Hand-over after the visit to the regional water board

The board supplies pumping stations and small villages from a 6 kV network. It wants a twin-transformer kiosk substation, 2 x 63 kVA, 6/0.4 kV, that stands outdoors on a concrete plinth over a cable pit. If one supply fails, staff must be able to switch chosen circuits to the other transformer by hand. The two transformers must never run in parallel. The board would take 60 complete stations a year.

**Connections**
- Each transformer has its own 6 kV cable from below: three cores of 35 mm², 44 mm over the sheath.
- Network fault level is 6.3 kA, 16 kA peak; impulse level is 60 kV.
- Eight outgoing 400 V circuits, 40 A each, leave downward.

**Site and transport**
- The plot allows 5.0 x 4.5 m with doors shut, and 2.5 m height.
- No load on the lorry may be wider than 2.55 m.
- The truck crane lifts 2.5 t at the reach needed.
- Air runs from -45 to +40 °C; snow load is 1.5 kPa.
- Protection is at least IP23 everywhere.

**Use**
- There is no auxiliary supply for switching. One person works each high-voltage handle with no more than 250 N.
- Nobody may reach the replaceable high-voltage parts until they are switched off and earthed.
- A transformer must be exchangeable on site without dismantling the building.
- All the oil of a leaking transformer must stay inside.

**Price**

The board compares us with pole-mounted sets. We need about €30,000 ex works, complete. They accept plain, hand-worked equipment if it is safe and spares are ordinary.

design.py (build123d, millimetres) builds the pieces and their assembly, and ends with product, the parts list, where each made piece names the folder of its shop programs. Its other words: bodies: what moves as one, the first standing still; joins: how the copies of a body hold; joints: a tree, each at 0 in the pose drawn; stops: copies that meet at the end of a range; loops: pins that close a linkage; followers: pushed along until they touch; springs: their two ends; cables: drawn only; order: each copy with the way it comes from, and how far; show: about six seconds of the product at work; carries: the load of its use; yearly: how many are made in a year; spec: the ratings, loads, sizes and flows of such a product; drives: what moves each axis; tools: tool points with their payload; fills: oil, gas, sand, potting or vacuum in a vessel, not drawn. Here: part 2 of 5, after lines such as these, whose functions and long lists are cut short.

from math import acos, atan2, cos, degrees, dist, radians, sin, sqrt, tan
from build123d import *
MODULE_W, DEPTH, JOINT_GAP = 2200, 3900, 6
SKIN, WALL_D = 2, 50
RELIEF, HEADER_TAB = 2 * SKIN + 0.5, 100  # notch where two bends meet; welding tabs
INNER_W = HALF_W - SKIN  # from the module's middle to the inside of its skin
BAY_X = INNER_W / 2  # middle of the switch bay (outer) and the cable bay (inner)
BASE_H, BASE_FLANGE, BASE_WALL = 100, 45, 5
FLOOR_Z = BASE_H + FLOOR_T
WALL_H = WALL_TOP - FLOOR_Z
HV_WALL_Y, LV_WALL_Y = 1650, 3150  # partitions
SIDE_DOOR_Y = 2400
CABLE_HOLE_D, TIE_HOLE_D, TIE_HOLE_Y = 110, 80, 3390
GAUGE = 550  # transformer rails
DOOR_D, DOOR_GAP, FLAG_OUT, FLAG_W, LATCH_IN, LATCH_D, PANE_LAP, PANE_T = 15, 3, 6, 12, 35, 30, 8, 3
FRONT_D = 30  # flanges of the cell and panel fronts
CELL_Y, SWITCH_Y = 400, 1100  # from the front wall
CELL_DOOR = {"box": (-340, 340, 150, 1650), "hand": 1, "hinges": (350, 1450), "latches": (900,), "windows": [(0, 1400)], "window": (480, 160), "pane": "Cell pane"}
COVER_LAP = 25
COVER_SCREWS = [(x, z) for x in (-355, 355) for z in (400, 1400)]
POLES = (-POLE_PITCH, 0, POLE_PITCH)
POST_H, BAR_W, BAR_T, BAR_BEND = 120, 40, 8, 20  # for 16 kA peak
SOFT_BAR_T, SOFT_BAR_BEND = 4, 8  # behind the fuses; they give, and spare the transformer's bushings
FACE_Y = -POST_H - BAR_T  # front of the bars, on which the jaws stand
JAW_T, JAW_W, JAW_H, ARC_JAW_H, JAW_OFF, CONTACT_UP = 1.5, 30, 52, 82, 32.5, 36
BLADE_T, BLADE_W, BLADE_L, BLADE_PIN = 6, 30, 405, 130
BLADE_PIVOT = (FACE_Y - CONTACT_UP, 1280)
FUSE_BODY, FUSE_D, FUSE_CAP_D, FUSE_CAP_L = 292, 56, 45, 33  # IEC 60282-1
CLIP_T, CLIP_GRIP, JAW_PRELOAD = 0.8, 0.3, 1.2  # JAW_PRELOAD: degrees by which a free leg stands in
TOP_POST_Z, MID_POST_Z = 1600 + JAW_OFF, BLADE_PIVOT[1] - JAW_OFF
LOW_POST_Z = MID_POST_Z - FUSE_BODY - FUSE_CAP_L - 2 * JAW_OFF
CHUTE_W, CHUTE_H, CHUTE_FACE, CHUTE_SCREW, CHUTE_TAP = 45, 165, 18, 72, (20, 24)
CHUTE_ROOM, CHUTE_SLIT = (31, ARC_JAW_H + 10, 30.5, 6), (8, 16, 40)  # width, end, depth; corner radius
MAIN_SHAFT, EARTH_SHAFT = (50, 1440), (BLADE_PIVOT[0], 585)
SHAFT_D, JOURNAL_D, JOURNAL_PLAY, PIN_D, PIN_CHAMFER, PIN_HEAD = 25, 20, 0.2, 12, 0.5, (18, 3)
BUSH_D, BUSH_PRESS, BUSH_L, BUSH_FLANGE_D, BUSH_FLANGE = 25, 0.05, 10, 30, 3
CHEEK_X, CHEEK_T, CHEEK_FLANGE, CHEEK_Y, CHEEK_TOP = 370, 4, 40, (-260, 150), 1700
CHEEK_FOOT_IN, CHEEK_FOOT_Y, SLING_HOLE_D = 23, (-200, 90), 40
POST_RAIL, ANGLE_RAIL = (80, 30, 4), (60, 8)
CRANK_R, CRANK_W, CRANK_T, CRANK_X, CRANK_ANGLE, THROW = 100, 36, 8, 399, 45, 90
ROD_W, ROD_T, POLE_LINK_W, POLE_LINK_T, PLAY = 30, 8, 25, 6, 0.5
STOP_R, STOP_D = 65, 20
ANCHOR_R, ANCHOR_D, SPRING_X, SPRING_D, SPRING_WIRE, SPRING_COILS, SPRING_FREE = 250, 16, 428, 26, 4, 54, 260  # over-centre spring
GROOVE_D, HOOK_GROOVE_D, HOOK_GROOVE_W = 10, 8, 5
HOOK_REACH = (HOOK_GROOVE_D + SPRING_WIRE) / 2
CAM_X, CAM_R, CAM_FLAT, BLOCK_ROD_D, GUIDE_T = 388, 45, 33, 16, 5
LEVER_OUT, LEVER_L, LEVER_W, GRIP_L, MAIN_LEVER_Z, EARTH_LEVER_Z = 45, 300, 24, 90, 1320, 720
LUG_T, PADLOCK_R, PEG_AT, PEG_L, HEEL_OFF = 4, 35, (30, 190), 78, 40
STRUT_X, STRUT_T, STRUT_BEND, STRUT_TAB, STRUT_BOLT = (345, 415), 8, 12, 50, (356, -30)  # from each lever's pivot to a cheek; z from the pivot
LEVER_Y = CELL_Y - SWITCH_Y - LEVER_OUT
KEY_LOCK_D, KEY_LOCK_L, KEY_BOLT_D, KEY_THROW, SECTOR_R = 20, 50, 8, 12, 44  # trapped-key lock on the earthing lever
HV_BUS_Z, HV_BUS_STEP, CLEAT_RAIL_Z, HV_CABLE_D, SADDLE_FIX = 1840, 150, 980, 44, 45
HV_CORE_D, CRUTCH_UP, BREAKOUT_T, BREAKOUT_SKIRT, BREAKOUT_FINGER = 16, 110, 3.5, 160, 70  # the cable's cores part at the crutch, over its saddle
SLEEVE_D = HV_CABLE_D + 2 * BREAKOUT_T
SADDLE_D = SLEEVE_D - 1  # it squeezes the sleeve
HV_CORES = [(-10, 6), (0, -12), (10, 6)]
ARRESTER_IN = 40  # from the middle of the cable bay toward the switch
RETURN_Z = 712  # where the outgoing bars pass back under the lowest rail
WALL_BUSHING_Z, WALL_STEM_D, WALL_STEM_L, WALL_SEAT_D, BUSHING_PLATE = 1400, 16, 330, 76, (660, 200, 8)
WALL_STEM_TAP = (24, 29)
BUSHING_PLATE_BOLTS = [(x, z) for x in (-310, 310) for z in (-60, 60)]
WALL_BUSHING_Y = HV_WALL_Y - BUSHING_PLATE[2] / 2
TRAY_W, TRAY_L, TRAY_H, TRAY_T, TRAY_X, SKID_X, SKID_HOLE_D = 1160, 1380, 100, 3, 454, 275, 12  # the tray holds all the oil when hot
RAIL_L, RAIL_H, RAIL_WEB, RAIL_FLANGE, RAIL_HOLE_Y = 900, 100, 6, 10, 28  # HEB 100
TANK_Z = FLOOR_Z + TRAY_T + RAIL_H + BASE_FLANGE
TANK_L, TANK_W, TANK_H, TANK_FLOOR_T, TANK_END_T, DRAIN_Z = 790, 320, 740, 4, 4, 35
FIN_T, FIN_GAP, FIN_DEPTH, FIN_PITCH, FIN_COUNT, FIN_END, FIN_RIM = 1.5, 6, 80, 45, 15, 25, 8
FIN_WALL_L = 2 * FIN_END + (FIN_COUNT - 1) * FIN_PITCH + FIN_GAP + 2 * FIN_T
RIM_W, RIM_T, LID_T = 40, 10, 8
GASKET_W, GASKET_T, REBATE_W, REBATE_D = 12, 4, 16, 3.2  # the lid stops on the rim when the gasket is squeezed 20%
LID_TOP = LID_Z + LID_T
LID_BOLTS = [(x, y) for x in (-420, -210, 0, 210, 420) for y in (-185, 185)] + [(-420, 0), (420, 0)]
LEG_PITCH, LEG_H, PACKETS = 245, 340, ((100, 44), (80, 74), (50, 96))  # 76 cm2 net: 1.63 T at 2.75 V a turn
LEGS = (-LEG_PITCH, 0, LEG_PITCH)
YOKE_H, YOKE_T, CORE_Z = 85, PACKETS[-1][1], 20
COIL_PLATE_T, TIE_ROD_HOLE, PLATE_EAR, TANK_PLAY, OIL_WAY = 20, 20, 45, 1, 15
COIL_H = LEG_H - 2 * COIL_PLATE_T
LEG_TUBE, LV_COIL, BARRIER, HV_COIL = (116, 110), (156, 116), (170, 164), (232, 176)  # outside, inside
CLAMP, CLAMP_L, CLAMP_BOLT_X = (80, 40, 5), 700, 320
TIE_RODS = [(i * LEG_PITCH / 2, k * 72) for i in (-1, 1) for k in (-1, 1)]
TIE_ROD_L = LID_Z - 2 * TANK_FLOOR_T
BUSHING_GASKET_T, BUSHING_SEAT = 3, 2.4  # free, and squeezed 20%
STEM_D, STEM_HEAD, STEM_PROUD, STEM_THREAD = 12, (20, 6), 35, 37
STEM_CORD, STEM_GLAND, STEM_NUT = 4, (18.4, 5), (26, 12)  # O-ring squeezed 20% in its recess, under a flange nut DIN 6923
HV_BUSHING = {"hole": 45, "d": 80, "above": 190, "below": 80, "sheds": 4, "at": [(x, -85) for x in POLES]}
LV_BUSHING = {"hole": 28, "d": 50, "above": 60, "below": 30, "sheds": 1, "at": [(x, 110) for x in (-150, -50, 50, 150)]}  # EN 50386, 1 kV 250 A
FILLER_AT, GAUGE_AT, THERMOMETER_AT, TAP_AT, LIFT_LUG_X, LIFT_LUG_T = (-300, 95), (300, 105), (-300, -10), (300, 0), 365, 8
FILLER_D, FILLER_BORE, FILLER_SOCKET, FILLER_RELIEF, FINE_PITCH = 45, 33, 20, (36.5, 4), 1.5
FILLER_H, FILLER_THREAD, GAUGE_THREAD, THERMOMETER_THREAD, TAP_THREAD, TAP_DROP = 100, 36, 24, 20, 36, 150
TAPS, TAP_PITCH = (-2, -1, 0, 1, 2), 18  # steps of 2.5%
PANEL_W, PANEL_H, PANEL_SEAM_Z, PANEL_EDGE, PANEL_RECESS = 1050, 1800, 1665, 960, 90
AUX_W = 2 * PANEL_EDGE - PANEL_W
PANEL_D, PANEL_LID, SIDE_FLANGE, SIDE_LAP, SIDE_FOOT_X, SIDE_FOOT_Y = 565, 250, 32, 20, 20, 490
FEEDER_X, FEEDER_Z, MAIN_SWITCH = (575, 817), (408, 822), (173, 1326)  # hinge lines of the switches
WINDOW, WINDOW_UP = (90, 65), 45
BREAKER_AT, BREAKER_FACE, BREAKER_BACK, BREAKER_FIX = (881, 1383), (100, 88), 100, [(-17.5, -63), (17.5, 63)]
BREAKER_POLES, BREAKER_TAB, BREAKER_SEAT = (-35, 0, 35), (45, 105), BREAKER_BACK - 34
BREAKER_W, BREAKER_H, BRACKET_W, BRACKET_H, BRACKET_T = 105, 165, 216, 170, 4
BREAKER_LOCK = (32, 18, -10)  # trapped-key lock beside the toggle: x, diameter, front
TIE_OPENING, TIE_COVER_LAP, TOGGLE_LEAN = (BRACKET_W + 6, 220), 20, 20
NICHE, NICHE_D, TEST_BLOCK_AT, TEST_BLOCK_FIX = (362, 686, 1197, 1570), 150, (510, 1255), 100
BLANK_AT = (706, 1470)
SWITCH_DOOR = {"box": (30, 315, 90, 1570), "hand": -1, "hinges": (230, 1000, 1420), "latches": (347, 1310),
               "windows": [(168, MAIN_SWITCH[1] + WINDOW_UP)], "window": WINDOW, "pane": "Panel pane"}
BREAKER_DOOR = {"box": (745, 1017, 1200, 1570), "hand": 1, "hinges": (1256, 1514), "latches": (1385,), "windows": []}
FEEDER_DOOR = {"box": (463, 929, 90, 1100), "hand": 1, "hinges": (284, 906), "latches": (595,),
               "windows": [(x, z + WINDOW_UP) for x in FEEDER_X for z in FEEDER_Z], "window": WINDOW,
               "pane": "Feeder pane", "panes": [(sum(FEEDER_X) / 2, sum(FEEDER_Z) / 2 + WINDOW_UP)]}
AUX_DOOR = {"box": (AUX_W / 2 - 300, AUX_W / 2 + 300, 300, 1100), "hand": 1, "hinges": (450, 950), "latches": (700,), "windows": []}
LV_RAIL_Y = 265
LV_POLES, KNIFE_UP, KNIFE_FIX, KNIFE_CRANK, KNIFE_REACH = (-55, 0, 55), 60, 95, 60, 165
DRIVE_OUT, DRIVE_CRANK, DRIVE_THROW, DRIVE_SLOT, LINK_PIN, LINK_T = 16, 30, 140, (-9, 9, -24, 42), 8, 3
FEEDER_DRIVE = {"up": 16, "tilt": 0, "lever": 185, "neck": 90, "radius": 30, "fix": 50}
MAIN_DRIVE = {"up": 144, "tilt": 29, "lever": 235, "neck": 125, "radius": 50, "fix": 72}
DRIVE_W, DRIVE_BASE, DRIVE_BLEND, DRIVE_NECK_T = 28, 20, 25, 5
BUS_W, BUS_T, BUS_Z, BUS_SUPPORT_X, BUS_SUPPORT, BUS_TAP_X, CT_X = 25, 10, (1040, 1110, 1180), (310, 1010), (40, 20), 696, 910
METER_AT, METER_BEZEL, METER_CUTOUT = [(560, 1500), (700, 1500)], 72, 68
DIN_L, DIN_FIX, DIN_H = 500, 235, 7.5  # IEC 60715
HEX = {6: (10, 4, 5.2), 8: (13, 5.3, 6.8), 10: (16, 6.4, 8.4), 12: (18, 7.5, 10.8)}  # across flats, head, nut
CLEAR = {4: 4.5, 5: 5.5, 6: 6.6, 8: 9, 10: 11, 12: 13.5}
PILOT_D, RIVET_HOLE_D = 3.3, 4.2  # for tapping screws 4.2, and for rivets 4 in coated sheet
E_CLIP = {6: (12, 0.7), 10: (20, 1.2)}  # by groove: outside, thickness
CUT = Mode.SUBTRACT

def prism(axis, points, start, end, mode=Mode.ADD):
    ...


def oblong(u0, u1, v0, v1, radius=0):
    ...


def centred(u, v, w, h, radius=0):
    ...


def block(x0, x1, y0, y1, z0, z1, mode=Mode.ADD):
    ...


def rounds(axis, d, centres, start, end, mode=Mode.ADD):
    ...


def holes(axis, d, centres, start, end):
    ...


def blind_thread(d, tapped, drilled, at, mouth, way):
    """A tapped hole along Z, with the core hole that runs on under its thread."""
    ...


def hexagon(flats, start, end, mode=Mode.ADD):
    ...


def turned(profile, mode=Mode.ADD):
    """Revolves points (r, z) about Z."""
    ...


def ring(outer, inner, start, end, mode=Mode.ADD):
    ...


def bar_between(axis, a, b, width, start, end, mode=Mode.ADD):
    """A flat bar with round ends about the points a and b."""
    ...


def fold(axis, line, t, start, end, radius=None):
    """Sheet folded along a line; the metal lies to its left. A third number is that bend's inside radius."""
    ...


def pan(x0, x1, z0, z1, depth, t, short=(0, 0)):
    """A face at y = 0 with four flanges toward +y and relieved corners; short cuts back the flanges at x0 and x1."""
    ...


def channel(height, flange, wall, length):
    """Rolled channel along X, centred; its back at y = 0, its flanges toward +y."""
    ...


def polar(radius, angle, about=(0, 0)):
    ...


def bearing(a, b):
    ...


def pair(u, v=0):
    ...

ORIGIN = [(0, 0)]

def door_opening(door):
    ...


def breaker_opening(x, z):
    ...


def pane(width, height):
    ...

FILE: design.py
def make_panel_pane():
    return pane(*WINDOW)


def make_feeder_pane():
    """One sheet behind the four windows"""
    return pane(FEEDER_X[1] - FEEDER_X[0] + WINDOW[0], FEEDER_Z[1] - FEEDER_Z[0] + WINDOW[1])


def make_keeper():
    """Stops the door, and the latch's cam turns in behind it; x = 0 is the door's edge"""
    with BuildPart() as part:
        fold("Z", [(26, 2 * SKIN), (9, 2 * SKIN), (9, DOOR_D + SKIN), (-8, DOOR_D + SKIN)], SKIN, -20, 20)
    return part.part


def make_flag_hinge_pin_half():
    with BuildPart() as part:
        turned([(0, -15), (5, -15), (5, 0), (2.4, 0), (2.4, 15.2), (4, 15.2), (4, 16.5), (0, 16.5)])
        block(0, FLAG_W, FLAG_OUT - 2.5, FLAG_OUT, -15, -0.5)
    return part.part


def make_flag_hinge_eye_half():
    with BuildPart() as part:
        ring(10, 5, 0, 15)
        block(-FLAG_W, 0, FLAG_OUT - 2.5, FLAG_OUT, 0.5, 15)
    return part.part


LATCH_GRIP = DOOR_D + SKIN + PLAY  # from the door's face to the cam


def make_latch_body():
    """Snaps in from behind; z points out of the door."""
    r = LATCH_D / 2
    with BuildPart() as part:
        turned([(7, 0.1 - LATCH_GRIP), (r + 2, 0.1 - LATCH_GRIP), (r + 2, -SKIN), (r, -SKIN), (r, 0), (r + 0.5, 0), (r - 3, 9), (7, 9)])
    return part.part


def make_latch_cam():
    with BuildPart() as part:
        rounds("Z", 13.8, ORIGIN, -LATCH_GRIP, 11)
        bar_between("Z", (0, 0), (LATCH_IN - 2, 0), 18, -LATCH_GRIP - 3, -LATCH_GRIP)
        block(-1, 1, -4, 4, 5, 11, CUT)
    return part.part


# ---- HV cells
def cell_front(drives):
    half = CRANK_T / 2 + PLAY
    slot = [(-half, 15), (half, 15), (half, 60), (20, 60), (20, 135), (-12, 135), (-12, 60), (-half, 60)]
    with BuildPart() as part:
        pan(-BAY_X, BAY_X, 0, WALL_H, FRONT_D, SKIN)
        door_opening(CELL_DOOR)
        if drives:
            for s, z in ((1, MAIN_LEVER_Z), (-1, EARTH_LEVER_Z)):
                prism("Y", [(s * (CRANK_X + u), z - FLOOR_Z + s * v) for u, v in slot], 0, SKIN, CUT)
        else:
            holes("Y", PILOT_D, COVER_SCREWS, 0, SKIN)
    return part.part


def make_switch_cell_front():
    return cell_front(True)


def make_cable_cell_front():
    return cell_front(False)


def make_cable_cell_cover():
    x0, x1, z0, z1 = CELL_DOOR["box"]
    with BuildPart() as part:
        prism("Y", oblong(x0 - COVER_LAP, x1 + COVER_LAP, z0 - COVER_LAP, z1 + COVER_LAP, 5), -SKIN, 0)
        holes("Y", 5, COVER_SCREWS, -SKIN, 0)
    return part.part


def make_bay_divider():
    """Between the two bays, along X from the cell fronts; the busbars pass through its notch."""
    start = CELL_Y + FRONT_D
    length, rail = HV_WALL_Y - start, SWITCH_Y - start
    with BuildPart() as part:
        fold("Z", [(0, FRONT_D), (0, 0), (length, 0), (length, FRONT_D)], SKIN, 0, WALL_H)
        block(rail + FACE_Y - 2 * HV_BUS_STEP - 120, rail - 10, 0, SKIN, HV_BUS_Z - FLOOR_Z - 140, WALL_H, CUT)
    return part.part


def post_rail(length, centres):
    with BuildPart() as part:
        channel(*POST_RAIL, length)
        holes("Y", CLEAR[10], centres, 0, POST_RAIL[2])
    return part.part


def angle_rail(length, *threads):
    """Rolled angle along X, centred; its upright leg, at y = 0, is tapped along its middle."""
    leg, wall = ANGLE_RAIL
    with BuildPart() as part:
        block(-length / 2, length / 2, 0, leg, -leg / 2, leg / 2)
        block(-length / 2, length / 2, wall, leg, wall - leg / 2, leg / 2, CUT)
        for d, places in threads:
            holes("Y", d, [(x, 0) for x in places], 0, wall)
    return part.part


def make_switch_rail():
    return post_rail(2 * CHEEK_X, [(x, 0) for x in POLES])


def make_arrester_rail():
    return post_rail(INNER_W - SKIN / 2, [(x + ARRESTER_IN + SKIN / 4, 0) for x in POLES])


def make_cleat_rail():
    return angle_rail(INNER_W - SKIN / 2, (8, (-SADDLE_FIX, SADDLE_FIX)))


def make_cable_saddle():
    half, foot = SADDLE_D / 2, SADDLE_FIX + 15
    with BuildPart() as part:
        fold("Z", [(foot, 0), (half, 0), (half, -SADDLE_D, half - SKIN), (-half, -SADDLE_D, half - SKIN), (-half, 0), (-foot, 0)], SKIN, -20, 20)
        holes("Y", CLEAR[8], pair(SADDLE_FIX), -SKIN, 0)
    return part.part


def make_cable_breakout():
    """Shrunk over the end of the sheath, at z = 0, and over the three cores. The saddle holds its waist, between the mastic seals."""
    bore, waist, belly, crown = HV_CABLE_D / 2, SLEEVE_D / 2, SLEEVE_D / 2 + 2 * BREAKOUT_T, 20
    low, high = (s * ANGLE_RAIL[0] / 2 - CRUTCH_UP for s in (-1, 1))
    with BuildPart() as part:
        turned([(bore, -BREAKOUT_SKIRT), (belly, -BREAKOUT_SKIRT, 6), (belly, low, 2), (waist, low), (waist, high), (belly, high, 2), (belly, crown, 6), (0, crown), (0, 0), (bore, 0)])
        rounds("Z", HV_CORE_D + 2 * BREAKOUT_T, HV_CORES, crown, BREAKOUT_FINGER)
        holes("Z", HV_CORE_D, HV_CORES, 0, BREAKOUT_FINGER)
    return part.part


def sheds(core, tip, z0, z1, count):
    """The outside of an insulator from z0 up to z1, as points (r, z)."""
    pitch = (z1 - z0) / count
    shed = ((core, 0.15, 2), (tip, 0.3, 2), (tip, 0.55, 2), (core, 0.85, 2))
    return [(r, z0 + (k + f) * pitch, radius) for k in range(count) for r, f, radius in shed]


def tapped_post(height, core, tip, count):
    with BuildPart() as part:
        turned([(0, 0), (core, 0), *sheds(core, tip, 10, height - 10, count), (core, height), (0, height)])
        holes("Z", 10, ORIGIN, 0, 24)
        holes("Z", 10, ORIGIN, height - 24, height)
    return part.part


def make_post_insulator():
    return tapped_post(POST_H, 30, 40, 3)


def make_surge_arrester():
    return tapped_post(-FACE_Y, 24, 42, 4)


def lug(hole):
    """Crimp lug for 35 mm2: the palm on z = 0, the barrel toward +y."""
    with BuildPart() as part:
        bar_between("Z", (0, 0), (0, 10), 22, 0, 3)
        holes("Z", hole, ORIGIN, 0, 3)
        rounds("Y", 12, [(0, 6.5)], 16, 46)
        holes("Y", 8.2, [(0, 6.5)], 22, 46)
    return part.part


def make_hv_lug():
    return lug(10.5)


def make_lv_lug():
    return lug(13)


# ---- Load-break and earthing switch; outlines in (y, z)
STOP_OFF = 90 - degrees(acos((CRANK_W + STOP_D) / 2 / STOP_R))
STOP_PINS = [polar(STOP_R, CRANK_ANGLE - STOP_OFF), polar(STOP_R, CRANK_ANGLE + THROW + STOP_OFF)]
CRANK_PIN, ANCHOR = polar(CRANK_R, CRANK_ANGLE), (0, -ANCHOR_R)
BLOCK_ANGLE, BLOCK_SPAN = bearing(EARTH_SHAFT, MAIN_SHAFT), dist(EARTH_SHAFT, MAIN_SHAFT)
LINK_ENDS = (MAIN_SHAFT[0], MAIN_SHAFT[1] + CRANK_R), (BLADE_PIVOT[0], BLADE_PIVOT[1] + BLADE_PIN)
PIN_GRIP, CLIP_GROOVE_W = CRANK_T + ROD_T + 2 * PLAY, E_CLIP[GROOVE_D][1] + 0.05
ANCHOR_HOOK, CRANK_HOOK = SPRING_X - CHEEK_X, SPRING_X - CRANK_X + CRANK_T / 2
SHAFT_SHOULDER, SHAFT_END = CHEEK_X - BUSH_FLANGE - PLAY, CRANK_X + CRANK_T / 2


def cheek(hand, shaft, lever_z):
    """hand 1: the right cheek, with the stops of the main shaft; -1: the left one, with those of the earthing shaft."""
    with BuildPart() as part:
        pan(*sorted(hand * y for y in CHEEK_Y), 0, CHEEK_TOP - FLOOR_Z, CHEEK_FLANGE, CHEEK_T)
        holes("Y", BUSH_D, [(hand * y, z - FLOOR_Z) for y, z in (MAIN_SHAFT, EARTH_SHAFT)], 0, CHEEK_T)
        pins = [(hand * (shaft[0] + y), shaft[1] + hand * z - FLOOR_Z) for y, z in (*STOP_PINS, ANCHOR)]
        holes("Y", STOP_D + 0.2, pins[:2], 0, CHEEK_T)
        holes("Y", ANCHOR_D + 0.2, pins[2:], 0, CHEEK_T)
        holes("X", CLEAR[8], [(CHEEK_X + CHEEK_T - STRUT_BOLT[0], lever_z + hand * STRUT_BOLT[1] - FLOOR_Z)], *sorted(hand * (CHEEK_Y[0] + t) for t in (0, CHEEK_T)))
        holes("Y", SLING_HOLE_D, [(hand * sum(CHEEK_Y) / 2, CHEEK_TOP - FLOOR_Z - SLING_HOLE_D - 10)], 0, CHEEK_T)
        holes("Z", CLEAR[10], [(hand * y, CHEEK_FOOT_IN) for y in CHEEK_FOOT_Y], 0, CHEEK_T)
    return part.part


def make_right_cheek():
    return cheek(1, MAIN_SHAFT, MAIN_LEVER_Z)


def make_left_cheek():
    return cheek(-1, EARTH_SHAFT, EARTH_LEVER_Z)


def make_shaft_bush():
    with BuildPart() as part:
        ring(BUSH_D + BUSH_PRESS, JOURNAL_D, 0, BUSH_L)
        ring(BUSH_FLANGE_D, JOURNAL_D, -BUSH_FLANGE, 0)
        chamfer(part.edges().group_by(Axis.Z)[-1], PIN_CHAMFER)
    return part.part


def make_switch_shaft():
    with BuildPart() as part:
        rounds("X", JOURNAL_D - JOURNAL_PLAY, ORIGIN, -SHAFT_END, SHAFT_END)
        chamfer(part.edges().filter_by(GeomType.CIRCLE), 1)
        rounds("X", SHAFT_D, ORIGIN, -SHAFT_SHOULDER, SHAFT_SHOULDER)
    return part.part


def arm(length, width, t, first, second):
    """A flat bar from the origin toward +y, with a hole at each end."""
    with BuildPart() as part:
        bar_between("X", (0, 0), (length, 0), width, -t / 2, t / 2)
        holes("X", first, ORIGIN, -t, t)
        holes("X", second, [(length, 0)], -t, t)
    return part.part


def make_drive_crank():
    return arm(CRANK_R, CRANK_W, CRANK_T, JOURNAL_D + 0.1, PIN_D + 0.2)


def make_pole_crank():
    return arm(CRANK_R, 40, BLADE_T, SHAFT_D + 0.2, 8.1)


def make_pole_link():
    return arm(dist(*LINK_ENDS), POLE_LINK_W, POLE_LINK_T, 8.2, 8.2)


def make_main_drive_rod():
    return arm(dist((LEVER_Y, MAIN_LEVER_Z), MAIN_SHAFT), ROD_W, ROD_T, PIN_D + 0.3, PIN_D + 0.3)


def make_earth_drive_rod():
    return arm(dist((LEVER_Y, EARTH_LEVER_Z), EARTH_SHAFT), ROD_W, ROD_T, PIN_D + 0.3, PIN_D + 0.3)


def pin(d, length, clip=None, hook=None, head=False):
    """clip, hook: where the grooves for an E-clip and for the spring's hook lie."""
    with BuildPart() as part:
        turned([(0, 0), (d / 2, 0), (d / 2, length - PIN_CHAMFER), (d / 2 - PIN_CHAMFER, length), (0, length)])
        if clip:
            ring(d, GROOVE_D, clip, clip + CLIP_GROOVE_W, CUT)
        if hook:
            ring(d, HOOK_GROOVE_D, hook - HOOK_GROOVE_W / 2, hook + HOOK_GROOVE_W / 2, CUT)
        if head:
            rounds("Z", PIN_HEAD[0], ORIGIN, -PIN_HEAD[1], 0)
    return part.part


def make_stop_pin():
    return pin(STOP_D, CRANK_X + CRANK_T / 2 - CHEEK_X)


def make_anchor_pin():
    return pin(ANCHOR_D, ANCHOR_HOOK + 15, hook=ANCHOR_HOOK)


def make_crank_pin():
    return pin(PIN_D, CRANK_HOOK + 15, PIN_GRIP, CRANK_HOOK)


def make_lever_pin():
    return pin(PIN_D, PIN_GRIP + 4, PIN_GRIP, head=True)


def make_door_peg():
    return pin(PIN_D, PEG_L)


def make_toggle_spring():
    """Its hooks lie in the grooves of the anchor pin and the crank pin; it is drawn to its fitted length, between the middles of their wire."""
    length, mean = dist(CRANK_PIN, ANCHOR) + 2 * HOOK_REACH, SPRING_D - SPRING_WIRE
    with BuildPart() as part:
        ring(SPRING_D, mean - SPRING_WIRE, mean - SPRING_WIRE, length - mean + SPRING_WIRE)
        with Locations((0, 0, mean / 2), (0, 0, length - mean / 2)):
            Torus(mean / 2, SPRING_WIRE / 2, rotation=(90, 0, 0))
        block(-SPRING_D, SPRING_D, -SPRING_D, SPRING_D, 0, length, Mode.INTERSECT)
    return part.part


def make_blocking_cam():
    with BuildPart() as part:
        rounds("X", 2 * CAM_R, ORIGIN, -CRANK_T / 2, CRANK_T / 2)
        block(-CRANK_T, CRANK_T, CAM_FLAT, CAM_R + 1, -CAM_R, CAM_R, CUT)
        holes("X", JOURNAL_D + 0.1, ORIGIN, -CRANK_T, CRANK_T)
    return part.part


def make_blocking_rod():
    """So long that one cam's flat must face it before the other cam can turn."""
    with BuildPart() as part:
        rounds("Y", BLOCK_ROD_D, ORIGIN, 0, round(BLOCK_SPAN - CAM_FLAT - CAM_R - PLAY))
        chamfer(part.edges().filter_by(GeomType.CIRCLE), 2)
    return part.part


def make_rod_guide():
    with BuildPart() as part:
        foot = CHEEK_X + CHEEK_T - CAM_X
        prism("Y", [(foot, -16), (16, -16, 5), (16, 16, 5), (foot, 16)], 0, GUIDE_T)
        holes("Y", BLOCK_ROD_D + 0.4, ORIGIN, 0, GUIDE_T)
    return part.part


def make_hand_lever():
    """Its heel meets the cell front at the end of the throw; until then its sector bars the bolt of the key lock."""
    half, t = LEVER_W / 2, CRANK_T / 2
    with BuildPart() as part:
        rounds("X", 44, ORIGIN, -t, t)
        block(-t, t, -half, half, 0, LEVER_L)
        prism("X", [(0, 0), (0, SECTOR_R), (-SECTOR_R, SECTOR_R, SECTOR_R - 1), (-SECTOR_R, half - LEVER_OUT)], -t, t)
        bar_between("X", (0, 0), CRANK_PIN, 28, -t, t)
        bar_between("X", (0, 0), (-HEEL_OFF, half - LEVER_OUT), LEVER_W, -t, t)
        bar_between("X", (1, PEG_AT[1]), PEG_AT, LEVER_W, -t, t)
        holes("X", PIN_D + 0.2, [(0, 0), CRANK_PIN, PEG_AT], -t, t)
        holes("X", KEY_BOLT_D + 3, [(0, PADLOCK_R)], -t, t)
    return part.part


def make_lever_grip():
    with BuildPart() as part:
        turned([(0, -GRIP_L), (15, -GRIP_L), (17, 8, 6), (0, 8)])
        block(-CRANK_T / 2, CRANK_T / 2, -LEVER_W / 2, LEVER_W / 2, -GRIP_L, 0, CUT)
    return part.part


def make_lever_lug():
    """With a padlock hole for each end of the lever's throw."""
    with BuildPart() as part:
        prism("X", [(LEVER_OUT, -30), (LEVER_OUT, 48), (-48, 48, 40), (-48, -30, 15)], -LUG_T / 2, LUG_T / 2)
        holes("X", PIN_D + 0.4, ORIGIN, -LUG_T, LUG_T)
        holes("X", KEY_BOLT_D + 1, [(0, PADLOCK_R), (-PADLOCK_R, 0)], -LUG_T, LUG_T)
    return part.part


def make_drive_strut():
    """About the lever's pivot. It leads the rod's force back to the switch, past the thin cell front."""
    end, (x, z) = CHEEK_Y[0] - LEVER_Y, STRUT_BOLT
    with BuildPart() as part:
        fold("X", [(end, -STRUT_TAB), (end, STRUT_T / 2), (LEVER_OUT + SKIN, STRUT_T / 2)], STRUT_T, *(u - CRANK_X for u in STRUT_X), STRUT_BEND)
        holes("Y", 8, [(x - CRANK_X, z)], end - STRUT_T, end)
    return part.part


def make_key_lock_case():
    with BuildPart() as part:
        ring(KEY_LOCK_D, KEY_BOLT_D + 0.2, 0, KEY_LOCK_L)
        holes("Z", 14.2, ORIGIN, 8, KEY_LOCK_L)
    return part.part


def make_key_lock_bolt():
    """Bolt, barrel and the trapped key, as they stand withdrawn."""
    face = KEY_LOCK_L + KEY_THROW
    with BuildPart() as part:
        turned([(0, 0), (KEY_BOLT_D / 2, 0, 1), (KEY_BOLT_D / 2, 8 + KEY_THROW), (7, 8 + KEY_THROW), (7, face), (0, face)])
        rounds("Y", 24, [(0, face + 11)], -1, 1)
        holes("Y", 5, [(0, face + 17)], -1, 1)
    return part.part


def lyre(leg, t, pivot=False):
    """A sprung contact on z = 0: two legs JAW_OFF along y from the bolt in its tail; leg is the outside of one."""
    with BuildPart() as part:
        fold("Y", [(-p[0], *p[1:]) for p in leg[::-1]] + leg, t, JAW_OFF - JAW_W / 2, JAW_OFF + JAW_W / 2, radius=2)
        prism("Z", [(-10.5, -14, 4), (10.5, -14, 4), (10.5, JAW_OFF), (-10.5, JAW_OFF)], 0, t)
        holes("Z", CLEAR[10], ORIGIN, 0, t)
        if pivot:
            holes("X", 8.2, [(JAW_OFF, CONTACT_UP)], -20, 20)
    return part.part


def jaw(height, pivot):
    neck = BLADE_T / 2 + JAW_T
    return lyre([(15, 0), (15, 9), (neck, 22), (neck, height - 6), (neck + 3, height - 1)], JAW_T, pivot)


def make_contact_jaw():
    return jaw(JAW_H, True)


def make_arcing_jaw():
    return jaw(ARC_JAW_H, False)


def make_fuse_clip():
    """Wraps 60 degrees of the 45 mm cap on each side, and stands CLIP_GRIP closer than the cap."""
    belly, lean = (FUSE_CAP_D / 2 + CLIP_T) / cos(radians(30)) - CLIP_GRIP, tan(radians(30))
    waist, lip = 17, 18.5
    mouth = CONTACT_UP + (belly - lip) / lean
    return lyre([(waist, 0), (waist, CONTACT_UP - (belly - waist) / lean), (belly, CONTACT_UP, FUSE_CAP_D / 2), (lip, mouth), (lip + 6, mouth + 9)], CLIP_T)


def make_hv_fuse():
    with BuildPart() as part:
        rounds("Z", FUSE_CAP_D, ORIGIN, -FUSE_BODY / 2 - FUSE_CAP_L, FUSE_BODY / 2 + FUSE_CAP_L)
        rounds("Z", FUSE_D, ORIGIN, -FUSE_BODY / 2, FUSE_BODY / 2)
    return part.part


def make_main_blade():
    half, t = BLADE_W / 2, BLADE_T / 2
    with BuildPart() as part:
        prism("X", [(-half, -half, 14), (half, -half, 14), (half, BLADE_L, 4), (-half, BLADE_L, 12)], -t, t)
        holes("X", 8.2, ORIGIN, -t, t)
        holes("X", 8.1, [(0, BLADE_PIN)], -t, t)
    return part.part


def make_earthing_blade():
    """From the shaft toward +y."""
    half, t = BLADE_W / 2, BLADE_T / 2
    reach = LOW_POST_Z - JAW_OFF - EARTH_SHAFT[1] + JAW_W / 2
    with BuildPart() as part:
        rounds("X", 45, ORIGIN, -t, t)
        prism("X", [(0, -half), (reach, -half, 8), (reach, half, 8), (0, half)], -t, t)
        holes("X", SHAFT_D + 0.2, ORIGIN, -t, t)
    return part.part


def make_arc_chute():
    """Gas-evolving block over the arcing jaw, in the jaws' axes; it vents forward and down, away from the bars."""
    with BuildPart() as part:
        prism("X", [(CHUTE_FACE, 0), (85, 0), (85, 90, 30), (68, CHUTE_H, 8), (CHUTE_FACE, CHUTE_H, 8)], -CHUTE_W / 2, CHUTE_W / 2)
        width, end, depth = CHUTE_SLIT
        bar_between("Y", (0, end), (0, CHUTE_H), width, CHUTE_FACE, CHUTE_FACE + depth, CUT)
        width, end, depth, radius = CHUTE_ROOM
        prism("Y", oblong(-width / 2, width / 2, -end, end, radius), CHUTE_FACE, CHUTE_FACE + depth, CUT)
        blind_thread(6, *CHUTE_TAP, (0, CHUTE_SCREW), 0, 1)
    return part.part


def flat_bar(y0, y1, bolts, screws=()):
    """In the jaws' axes: on z = 0, along y."""
    with BuildPart() as part:
        prism("Z", oblong(-BAR_W / 2, BAR_W / 2, y0, y1, 8), 0, BAR_T)
        holes("Z", CLEAR[10], [(0, y) for y in bolts], 0, BAR_T)
        for y in screws:
            holes("Z", CLEAR[6], [(0, y)], 0, BAR_T)
    return part.part


def make_top_bar():
    return flat_bar(-50, HV_BUS_Z - TOP_POST_Z + BAR_W / 2, (0, HV_BUS_Z - TOP_POST_Z), [CHUTE_SCREW])


def make_hinge_pad():
    return flat_bar(-50, 50, [0])


def bent_bar(axis, line, t=BAR_T, radius=BAR_BEND):
    fold(axis, line, t, -BAR_W / 2, BAR_W / 2, radius)


def outgoing_line():
    """From the lowest post, back under its rail and up to the wall bushing."""
    back, low, top = WALL_BUSHING_Y - WALL_STEM_L / 2 - SWITCH_Y - FACE_Y, RETURN_Z - LOW_POST_Z, WALL_BUSHING_Z - LOW_POST_Z
    return [(0, 50), (0, low), (back, low), (back, top + BAR_W / 2)]


def make_outgoing_bar():
    back, end = outgoing_line()[-1]
    with BuildPart() as part:
        bent_bar("X", outgoing_line())
        holes("Y", CLEAR[10], ORIGIN, 0, BAR_T)
        holes("Y", CLEAR[10], [(0, end - BAR_W / 2)], back - BAR_T, back)
    return part.part


def busbar_reach(k):
    return BAY_X + POLES[k] - ARRESTER_IN / 2


def busbar_line(k):
    """On edge from an arrester to its pole; the longer ones step forward round the shorter."""
    half, step = busbar_reach(k), -k * HV_BUS_STEP
    right = [(half + BAR_W / 2, 0)] + [(half - 50, 0), (half - 50, step)] * bool(k)
    return right + [(-x, y) for x, y in right[::-1]]


def hv_busbar(k):
    with BuildPart() as part:
        bent_bar("Z", busbar_line(k))
        holes("Y", CLEAR[10], pair(busbar_reach(k)), -BAR_T, 0)
    return part.part


def make_short_busbar():
    return hv_busbar(0)


def make_middle_busbar():
    return hv_busbar(1)


def make_long_busbar():
    return hv_busbar(2)


def make_bushing_plate():
    width, height, t = BUSHING_PLATE
    with BuildPart() as part:
        prism("Y", centred(0, 0, width, height, 10), -t / 2, t / 2)
        holes("Y", WALL_SEAT_D + 2, [(x, 0) for x in POLES], -t, t)
        holes("Y", 8, BUSHING_PLATE_BOLTS, -t, t)
    return part.part


def make_wall_bushing():
    half, seat, bore, t = WALL_STEM_L / 2 - 5, WALL_SEAT_D / 2, WALL_STEM_D / 2 + 0.2, BUSHING_PLATE[2] / 2
    upper = [(26, 30), *sheds(26, seat - 1, 30, half - 10, 3), (26, half, 3)]
    with BuildPart() as part:
        turned([(bore, -half), *[(p[0], -p[1], *p[2:]) for p in upper[::-1]], (seat, -18), (seat, t), (seat + 8, t), (seat + 8, 16, 3), *upper, (bore, half)])
    return part.part


def make_wall_stem():
    half = WALL_STEM_L / 2
    with BuildPart() as part:
        rounds("Z", WALL_STEM_D, ORIGIN, -half, half)
        for way in (-1, 1):
            blind_thread(10, *WALL_STEM_TAP, (0, 0), -way * half, way)
    return part.part


def terminal_z(bushing):
    """Top of the nut that clamps a transformer bushing."""
    return LID_TOP + BUSHING_SEAT + bushing["above"] + STEM_NUT[1]


def transformer_bar_line():
    """From the wall bushing down to the transformer's HV stem."""
    reach = SIDE_DOOR_Y + HV_BUSHING["at"][0][1] - WALL_BUSHING_Y - WALL_STEM_L / 2
    low = TANK_Z + terminal_z(HV_BUSHING) - WALL_BUSHING_Z
    return [(0, BAR_W / 2), (0, low), (reach + BAR_W / 2, low)]


def make_transformer_bar():
    end, low = transformer_bar_line()[-1]
    with BuildPart() as part:
        bent_bar("X", transformer_bar_line(), SOFT_BAR_T, SOFT_BAR_BEND)
        holes("Y", CLEAR[10], ORIGIN, 0, SOFT_BAR_T)
        holes("Z", CLEAR[12], [(0, end - BAR_W / 2)], low, low + SOFT_BAR_T)
    return part.part


# ---- Transformer
def make_oil_tray():
    # Its corners are welded oil-tight; they are drawn as folded
    with BuildPart() as part:
        pan(-TRAY_W / 2, TRAY_W / 2, -TRAY_L / 2, TRAY_L / 2, TRAY_H, TRAY_T)
    return part.part


def make_transformer_rail():
    with BuildPart() as part:
        Box(RAIL_L, RAIL_WEB, RAIL_H)
        with Locations(*[(0, 0, s * (RAIL_H - RAIL_FLANGE) / 2) for s in (-1, 1)]):
            Box(RAIL_L, RAIL_H, RAIL_FLANGE)
        holes("Z", 10, pair(SKID_X, RAIL_HOLE_Y), RAIL_H / 2 - RAIL_FLANGE, RAIL_H / 2)
    return part.part


def make_tank_skid():
    with BuildPart() as part:
        channel(BASE_H, BASE_FLANGE, BASE_WALL, GAUGE + 60)
        holes("Y", SKID_HOLE_D, pair(GAUGE / 2), 0, BASE_WALL)
    return part.part


def make_tank_floor():
    with BuildPart() as part:
        prism("Z", centred(0, 0, TANK_L + 20, TANK_W + 20, 8), 0, TANK_FLOOR_T)
    return part.part


def tank_end(drain):
    half, reach = TANK_W / 2 + TANK_END_T, (TANK_L - FIN_WALL_L) / 2 + TANK_END_T
    with BuildPart() as part:
        fold("Z", [(-half, reach), (-half, 0), (half, 0), (half, reach)], TANK_END_T, 0, TANK_H)
        if drain:
            holes("Y", 14, [(0, DRAIN_Z - TANK_FLOOR_T)], 0, TANK_END_T)
    return part.part


def make_tank_end():
    return tank_end(False)


def make_drain_tank_end():
    return tank_end(True)


def make_corrugated_wall():
    fins = [(FIN_END + FIN_T + FIN_GAP / 2 + k * FIN_PITCH, 0, TANK_H / 2) for k in range(FIN_COUNT)]
    on_wall = (Align.CENTER, Align.MIN, Align.CENTER)
    with BuildPart() as part:
        block(0, FIN_WALL_L, 0, FIN_T, 0, TANK_H)
        with Locations(*fins):
            Box(FIN_GAP + 2 * FIN_T, FIN_DEPTH, TANK_H - 2 * FIN_RIM, align=on_wall)
            Box(FIN_GAP, FIN_DEPTH - FIN_T, TANK_H - 2 * (FIN_RIM + FIN_T), align=on_wall, mode=CUT)
    return part.part


def lid_outline(t, bolt):
    prism("Z", centred(0, 0, TANK_L + 2 * RIM_W, TANK_W + 2 * RIM_W, 12), 0, t)
    holes("Z", bolt, LID_BOLTS, 0, t)


def round_the_tank(margin):
    """An outline so far outside the tank's mouth."""
    return centred(0, 0, TANK_L + 2 * margin, TANK_W + 2 * margin, 4 + margin)


def rim_blank():
    with BuildPart() as part:
        lid_outline(RIM_T, 10)
        prism("Z", round_the_tank(0), 0, RIM_T, CUT)
    return part.part


def make_tank_rim():
    blank = rim_blank()
    with BuildPart() as part:
        add(blank)
        prism("Z", round_the_tank(REBATE_W), RIM_T - REBATE_D, RIM_T, CUT)
    return part.part


def make_lid_gasket():
    with BuildPart() as part:
        prism("Z", round_the_tank(REBATE_W - PLAY), 0, GASKET_T)
        prism("Z", round_the_tank(REBATE_W - PLAY - GASKET_W), 0, GASKET_T, CUT)
    return part.part


def make_tank_lid():
    with BuildPart() as part:
        lid_outline(LID_T, CLEAR[10])
        for bushing in (HV_BUSHING, LV_BUSHING):
            holes("Z", bushing["hole"], bushing["at"], 0, LID_T)
        for d, at in ((FILLER_BORE, FILLER_AT), (GAUGE_THREAD, GAUGE_AT), (THERMOMETER_THREAD, THERMOMETER_AT), (TAP_THREAD + 0.4, TAP_AT)):
            holes("Z", d, [at], 0, LID_T)
    return part.part


def make_lifting_lug():
    with BuildPart() as part:
        prism("Y", [(-30, 0), (30, 0), (30, 70, 25), (-30, 70, 25)], -LIFT_LUG_T / 2, LIFT_LUG_T / 2)
        holes("Y", 30, [(0, 40)], -LIFT_LUG_T, LIFT_LUG_T)
    return part.part


def make_filler_neck():
    floor = FILLER_H - FILLER_SOCKET
    with BuildPart() as part:
        ring(FILLER_D, FILLER_BORE, 0, FILLER_H)
        holes("Z", FILLER_THREAD, ORIGIN, floor, FILLER_H)
        holes("Z", FILLER_RELIEF[0], ORIGIN, floor, floor + FILLER_RELIEF[1])
    return part.part


def make_relief_valve():
    with BuildPart() as part:
        rounds("Z", FILLER_THREAD, ORIGIN, -14, 0)
        hexagon(46, 0, 12)
        turned([(0, 12), (20, 12), (20, 25), (30, 25), (30, 50, 8), (0, 50)])
    return part.part


def make_oil_gauge():
    with BuildPart() as part:
        turned([(0, -80), (10, -80, 4), (10, -40), (3, -40), (3, -10), (GAUGE_THREAD / 2, -10), (GAUGE_THREAD / 2, 0), (0, 0)])
        hexagon(36, 0, 12)
        turned([(0, 12), (15, 12), (15, 85, 8), (0, 85)])
    return part.part


def make_thermometer():
    with BuildPart() as part:
        rounds("Z", 10, ORIGIN, -100, 40)
        rounds("Z", THERMOMETER_THREAD, ORIGIN, -10, 0)
        hexagon(27, 0, 12)
        turned([(0, 40), (31.5, 40), (31.5, 55, 3), (0, 55)])
    return part.part


def make_tap_changer():
    """Off-circuit, five positions; z = 0 is the underside of the lid."""
    with BuildPart() as part:
        turned([(0, -TAP_DROP), (15, -TAP_DROP), (15, -8), (26, -8), (26, 0), (TAP_THREAD / 2, 0), (TAP_THREAD / 2, 20), (7, 20), (7, -40), (0, -40)])
        block(-2 * TAP_AT[0], 20, -18, 18, -TAP_DROP - 20, 20 - TAP_DROP)
        rounds("Y", 6, [(x - TAP_AT[0] + TAP_PITCH * tap, -TAP_DROP) for x in LEGS for tap in TAPS], -30, -18)
    return part.part


def make_tap_knob():
    with BuildPart() as part:
        turned([(0, -40), (6.9, -40), (6.9, 20.2), (16, 20.2), (16, 30), (0, 30)])
        prism("Y", [(-15, 30), (15, 30), (15, 55, 5), (-15, 55, 5)], -4, 4)
    return part.part


def make_tap_nut():
    with BuildPart() as part:
        hexagon(46, 0, 10)
        holes("Z", TAP_THREAD, ORIGIN, 0, 10)
    return part.part


def outer_porcelain(bushing):
    """Stands on its gasket at z = 0; its spigot passes through the lid, and the stem's seal lies in its top."""
    r, spigot, top = bushing["d"] / 2, bushing["hole"] / 2 - 0.5, bushing["above"]
    with BuildPart() as part:
        turned([(6.5, -18), (spigot, -18), (spigot, 0), (r, 0), (r, 12, 3), (0.65 * r, 20), *sheds(0.65 * r, 1.15 * r, 20, top - 8, bushing["sheds"]), (0.65 * r, top, 2), (6.5, top)])
        holes("Z", STEM_GLAND[0], ORIGIN, top - STEM_GLAND[1], top)
    return part.part


def inner_porcelain(bushing):
    """Lies under the lid at z = 0; the paper washer between them is left out"""
    r, recess, low = bushing["d"] / 2, bushing["hole"] / 2 + 1.5, -bushing["below"]
    with BuildPart() as part:
        turned([(6.5, low), (0.65 * r, low, 2), (r, -16, 3), (r, 0), (recess, 0), (recess, -12), (6.5, -12)])
    return part.part


def bushing_gasket(bushing):
    with BuildPart() as part:
        ring(bushing["d"], bushing["hole"] - 1, 0, BUSHING_GASKET_T)
    return part.part


def stem_length(bushing):
    return bushing["below"] + LID_T + BUSHING_GASKET_T + bushing["above"] + STEM_PROUD


def bushing_stem(bushing):
    """M12 at its top; z = 0 is the face of its head."""
    with BuildPart() as part:
        rounds("Z", STEM_D, ORIGIN, 0, stem_length(bushing))
        rounds("Z", STEM_HEAD[0], ORIGIN, -STEM_HEAD[1], 0)
    return part.part


def make_stem_seal():
    with BuildPart() as part:
        Torus((STEM_D + STEM_CORD) / 2, STEM_CORD / 2)
    return part.part


def make_stem_nut():
    flange, height = STEM_NUT
    with BuildPart() as part:
        hexagon(HEX[STEM_D][0], 0, height)
        rounds("Z", flange, ORIGIN, 0, 2.5)
        holes("Z", STEM_D, ORIGIN, 0, height)
    return part.part


def make_oil_plug():
    with BuildPart() as part:
        rounds("Z", 12, ORIGIN, -12, 0)
        rounds("Z", 20, ORIGIN, 0, 3)
        hexagon(HEX[8][0], 3, 9)
    return part.part


def make_hv_outer_porcelain():
    return outer_porcelain(HV_BUSHING)


def make_lv_outer_porcelain():
    return outer_porcelain(LV_BUSHING)


def make_hv_inner_porcelain():
    return inner_porcelain(HV_BUSHING)

def make_lv_inner_porcelain():
    return inner_porcelain(LV_BUSHING)


def make_hv_bushing_gasket():
    return bushing_gasket(HV_BUSHING)


def make_lv_bushing_gasket():
    return bushing_gasket(LV_BUSHING)


def make_hv_stem():
    return bushing_stem(HV_BUSHING)


def make_lv_stem():
    return bushing_stem(LV_BUSHING)


def make_core_leg():
    with BuildPart() as part:
        for width, stack in PACKETS:
            block(-width / 2, width / 2, -stack / 2, stack / 2, 0, LEG_H)
    return part.part


def make_core_yoke():
    half = LEG_PITCH + PACKETS[0][0] / 2
    with BuildPart() as part:
        block(-half, half, -YOKE_T / 2, YOKE_T / 2, 0, YOKE_H)
    return part.part


def make_yoke_clamp():
    with BuildPart() as part:
        channel(*CLAMP, CLAMP_L)
        holes("Y", CLEAR[12], pair(CLAMP_BOLT_X), 0, CLAMP[2])
        holes("Z", CLEAR[12], [(x, y - YOKE_T / 2) for x, y in TIE_RODS if y > 0], -CLAMP[0], CLAMP[0])
    return part.part


def make_coil_plate():
    """Presses the windings; its corners steady the core in the tank. Oil and leads pass through its slots."""
    x, y = TANK_L / 2 - TANK_PLAY, TANK_W / 2 - TANK_PLAY
    corner = [(x, y, 15), (x - PLATE_EAR, y, 15), (x - 2 * PLATE_EAR, TANK_W / 2 - OIL_WAY, 15)]
    side = corner + [(-u, v, r) for u, v, r in corner[::-1]]
    with BuildPart() as part:
        prism("Z", side + [(-u, -v, r) for u, v, r in side], 0, COIL_PLATE_T)
        holes("Z", LEG_TUBE[1], [(x, 0) for x in LEGS], 0, COIL_PLATE_T)
        holes("Z", TIE_ROD_HOLE, TIE_RODS, 0, COIL_PLATE_T)
        for x in LEGS:
            prism("Z", centred(x, 0, 36, HV_COIL[0] + 12, 8), 0, COIL_PLATE_T, CUT)
    return part.part


def coil_tube(outside, inside):
    with BuildPart() as part:
        ring(outside, inside, 0, COIL_H)
    return part.part


def make_leg_tube():
    return coil_tube(*LEG_TUBE)


def make_lv_winding():
    return coil_tube(*LV_COIL)


def make_barrier_tube():
    return coil_tube(*BARRIER)


def make_hv_winding():
    return coil_tube(*HV_COIL)


def make_tie_rod():
    with BuildPart() as part:
        rounds("Z", 12, ORIGIN, -TIE_ROD_L, 0)
    return part.part


# ---- LV panels: the front at y = 0 ----
FEEDERS = [(x, z, hand) for x, hand in zip(FEEDER_X, (-1, 1)) for z in FEEDER_Z]
TIE_BREAKER_AT = (MAIN_SWITCH[0], BREAKER_AT[1])
TIE_COVER_SCREWS = [(0, s * (TIE_OPENING[1] + TIE_COVER_LAP) / 2) for s in (-1, 1)]


def drive_opening(x, z, hand, drive):
    x, z = x + hand * KNIFE_REACH, z + drive["up"]
    x0, x1, z0, z1 = DRIVE_SLOT
    block(x + x0, x + x1, 0, SKIN, z + z0, z + z1, CUT)
    holes("Y", CLEAR[5], [(x, z - drive["fix"]), (x, z + drive["fix"])], 0, SKIN)


def make_panel_front():
    with BuildPart() as part:
        pan(0, PANEL_W, 0, PANEL_SEAM_Z, FRONT_D, SKIN)
        for door in (SWITCH_DOOR, BREAKER_DOOR, FEEDER_DOOR):
            door_opening(door)
        prism("Y", oblong(*NICHE), 0, SKIN, CUT)
        drive_opening(*MAIN_SWITCH, 1, MAIN_DRIVE)
        for feeder in FEEDERS:
            drive_opening(*feeder, FEEDER_DRIVE)
        holes("Y", PILOT_D, [(BLANK_AT[0], BLANK_AT[1] + s * MAIN_DRIVE["fix"]) for s in (-1, 1)], 0, SKIN)
    return part.part


def auxiliary_front(switch):
    """One module has the tie's knife switch, the other its breaker"""
    with BuildPart() as part:
        pan(0, AUX_W, 0, PANEL_SEAM_Z, FRONT_D, SKIN)
        door_opening(AUX_DOOR)
        for at in METER_AT:
            prism("Y", centred(*at, METER_CUTOUT, METER_CUTOUT), 0, SKIN, CUT)
        if switch:
            drive_opening(*MAIN_SWITCH, 1, MAIN_DRIVE)
            prism("Y", centred(MAIN_SWITCH[0], MAIN_SWITCH[1] + WINDOW_UP, *WINDOW, 12), 0, SKIN, CUT)
        else:
            x, z = TIE_BREAKER_AT
            prism("Y", centred(x, z, *TIE_OPENING, 2), 0, SKIN, CUT)
            holes("Y", PILOT_D, [(x + u, z + v) for u, v in TIE_COVER_SCREWS], 0, SKIN)
    return part.part


def make_tie_switch_front():
    return auxiliary_front(True)


def make_tie_breaker_front():
    return auxiliary_front(False)


def make_tie_breaker_cover():
    with BuildPart() as part:
        prism("Y", centred(0, 0, *(size + 2 * TIE_COVER_LAP for size in TIE_OPENING), 5), 0, SKIN)
        breaker_opening(0, 0)
        holes("Y", CLEAR[4], TIE_COVER_SCREWS, 0, SKIN)
    return part.part


def panel_side(mirrored):
    """Its depth along x; a tongue laps inside the front's flange"""
    top = PANEL_H - SKIN
    with BuildPart() as part:
        fold("X", [(SIDE_FLANGE, top), (0, top), (0, 0), (SIDE_FLANGE, 0)], SKIN, FRONT_D, PANEL_D - RELIEF)
        fold("Z", [(FRONT_D, 0), (PANEL_D, 0), (PANEL_D, SIDE_FLANGE)], SKIN, RELIEF, top - RELIEF)
        block(FRONT_D - SIDE_LAP, FRONT_D, 0, SKIN, RELIEF, PANEL_SEAM_Z - RELIEF)
        holes("Y", TIE_HOLE_D, [(DEPTH - PANEL_RECESS - TIE_HOLE_Y, WALL_H / 2)], 0, SKIN)
        holes("Z", CLEAR[10], [(SIDE_FOOT_Y, SIDE_FOOT_X - SKIN)], 0, SKIN)
        if mirrored:
            mirror(part.part, about=Plane.YZ, mode=Mode.REPLACE)
    return part.part


def make_right_panel_side():
    return panel_side(False)


def make_left_panel_side():
    return panel_side(True)


def panel_top(width):
    with BuildPart() as part:
        fold("X", [(PANEL_LID, 0), (0, 0), (0, PANEL_SEAM_Z - PANEL_H)], SKIN, 0, width)
    return part.part


def make_panel_top():
    return panel_top(PANEL_W)


def make_auxiliary_top():
    return panel_top(AUX_W)


def panel_rail(width, *threads):
    return angle_rail(width - 4 * SKIN, *[(d, [x - width / 2 for x in places]) for d, places in threads])


def make_panel_rail():
    return panel_rail(PANEL_W, (8, [x + s * KNIFE_FIX for x in (MAIN_SWITCH[0], *FEEDER_X) for s in (-1, 1)] + list(BUS_SUPPORT_X)))


def make_auxiliary_rail():
    return panel_rail(AUX_W, (8, [MAIN_SWITCH[0] + s * KNIFE_FIX for s in (-1, 1)]), (5, [AUX_W / 2 + s * DIN_FIX for s in (-1, 1)]))


def make_meter_niche():
    """Its back at y = 0; it is fitted turned about, so x runs the other way."""
    x0, x1, z0, z1 = NICHE
    half_w, half_h = (x1 - x0) / 2 + SKIN, (z1 - z0) / 2 + SKIN
    with BuildPart() as part:
        pan(-half_w, half_w, -half_h, half_h, NICHE_D, SKIN)
        x, z = (x0 + x1) / 2 - TEST_BLOCK_AT[0], TEST_BLOCK_AT[1] - (z0 + z1) / 2
        holes("Y", PILOT_D, [(x + s * TEST_BLOCK_FIX, z) for s in (-1, 1)], 0, SKIN)
        holes("Y", 25, [(x, z)], 0, SKIN)
    return part.part


def make_test_block():
    with BuildPart() as part:
        block(-TEST_BLOCK_FIX - 8, TEST_BLOCK_FIX + 8, -4, 0, -12, 12)
        prism("Y", centred(0, 0, 176, 62, 4), -34, 0)
        holes("Y", CLEAR[4], pair(TEST_BLOCK_FIX), -4, 0)
    return part.part


def make_blanking_plate():
    fix = MAIN_DRIVE["fix"]
    with BuildPart() as part:
        prism("Y", centred(0, 0, DRIVE_W, 2 * fix + 20, 3), -SKIN, 0)
        holes("Y", CLEAR[4], [(0, -fix), (0, fix)], -SKIN, 0)
    return part.part


def make_breaker_bracket():
    reach, half = LV_RAIL_Y - BREAKER_BACK, BRACKET_W / 2
    with BuildPart() as part:
        fold("Z", [(-half, reach), (-half, 0), (half, 0), (half, reach)], BRACKET_T, -BRACKET_H / 2, BRACKET_H / 2)
        holes("Y", 4, BREAKER_FIX, 0, BRACKET_T)
    return part.part


def make_breaker_case():
    with BuildPart() as part:
        prism("Y", centred(0, 0, BREAKER_W, BREAKER_H), 8, BREAKER_BACK)
        prism("Y", centred(0, 0, *BREAKER_FACE, 2), -2, 8)
        block(-12, 12, -2, 26, -22, 22, CUT)
        lock_x, lock_d, lock_front = BREAKER_LOCK  # its key is left out
        rounds("Y", lock_d, [(lock_x, 0)], lock_front, 0)
        block(lock_x - 1, lock_x + 1, lock_front, 12, -4, 4, CUT)
        holes("Y", CLEAR[4], BREAKER_FIX, 8, BREAKER_BACK)
        holes("Y", 9, BREAKER_FIX, 8, BREAKER_SEAT)
        for x in BREAKER_POLES:
            prism("Z", centred(x, BREAKER_TAB[0], 20, 6), -BREAKER_TAB[1], BREAKER_TAB[1])
    return part.part


def make_breaker_toggle():
    """About its pivot, in the middle of its throw."""
    with BuildPart() as part:
        rounds("X", 15.8, ORIGIN, -11.9, 11.9)
        prism("X", [(0, -5), (0, 5), (-40, 5, 3), (-40, -5, 3)], -9, 9)
    return part.part
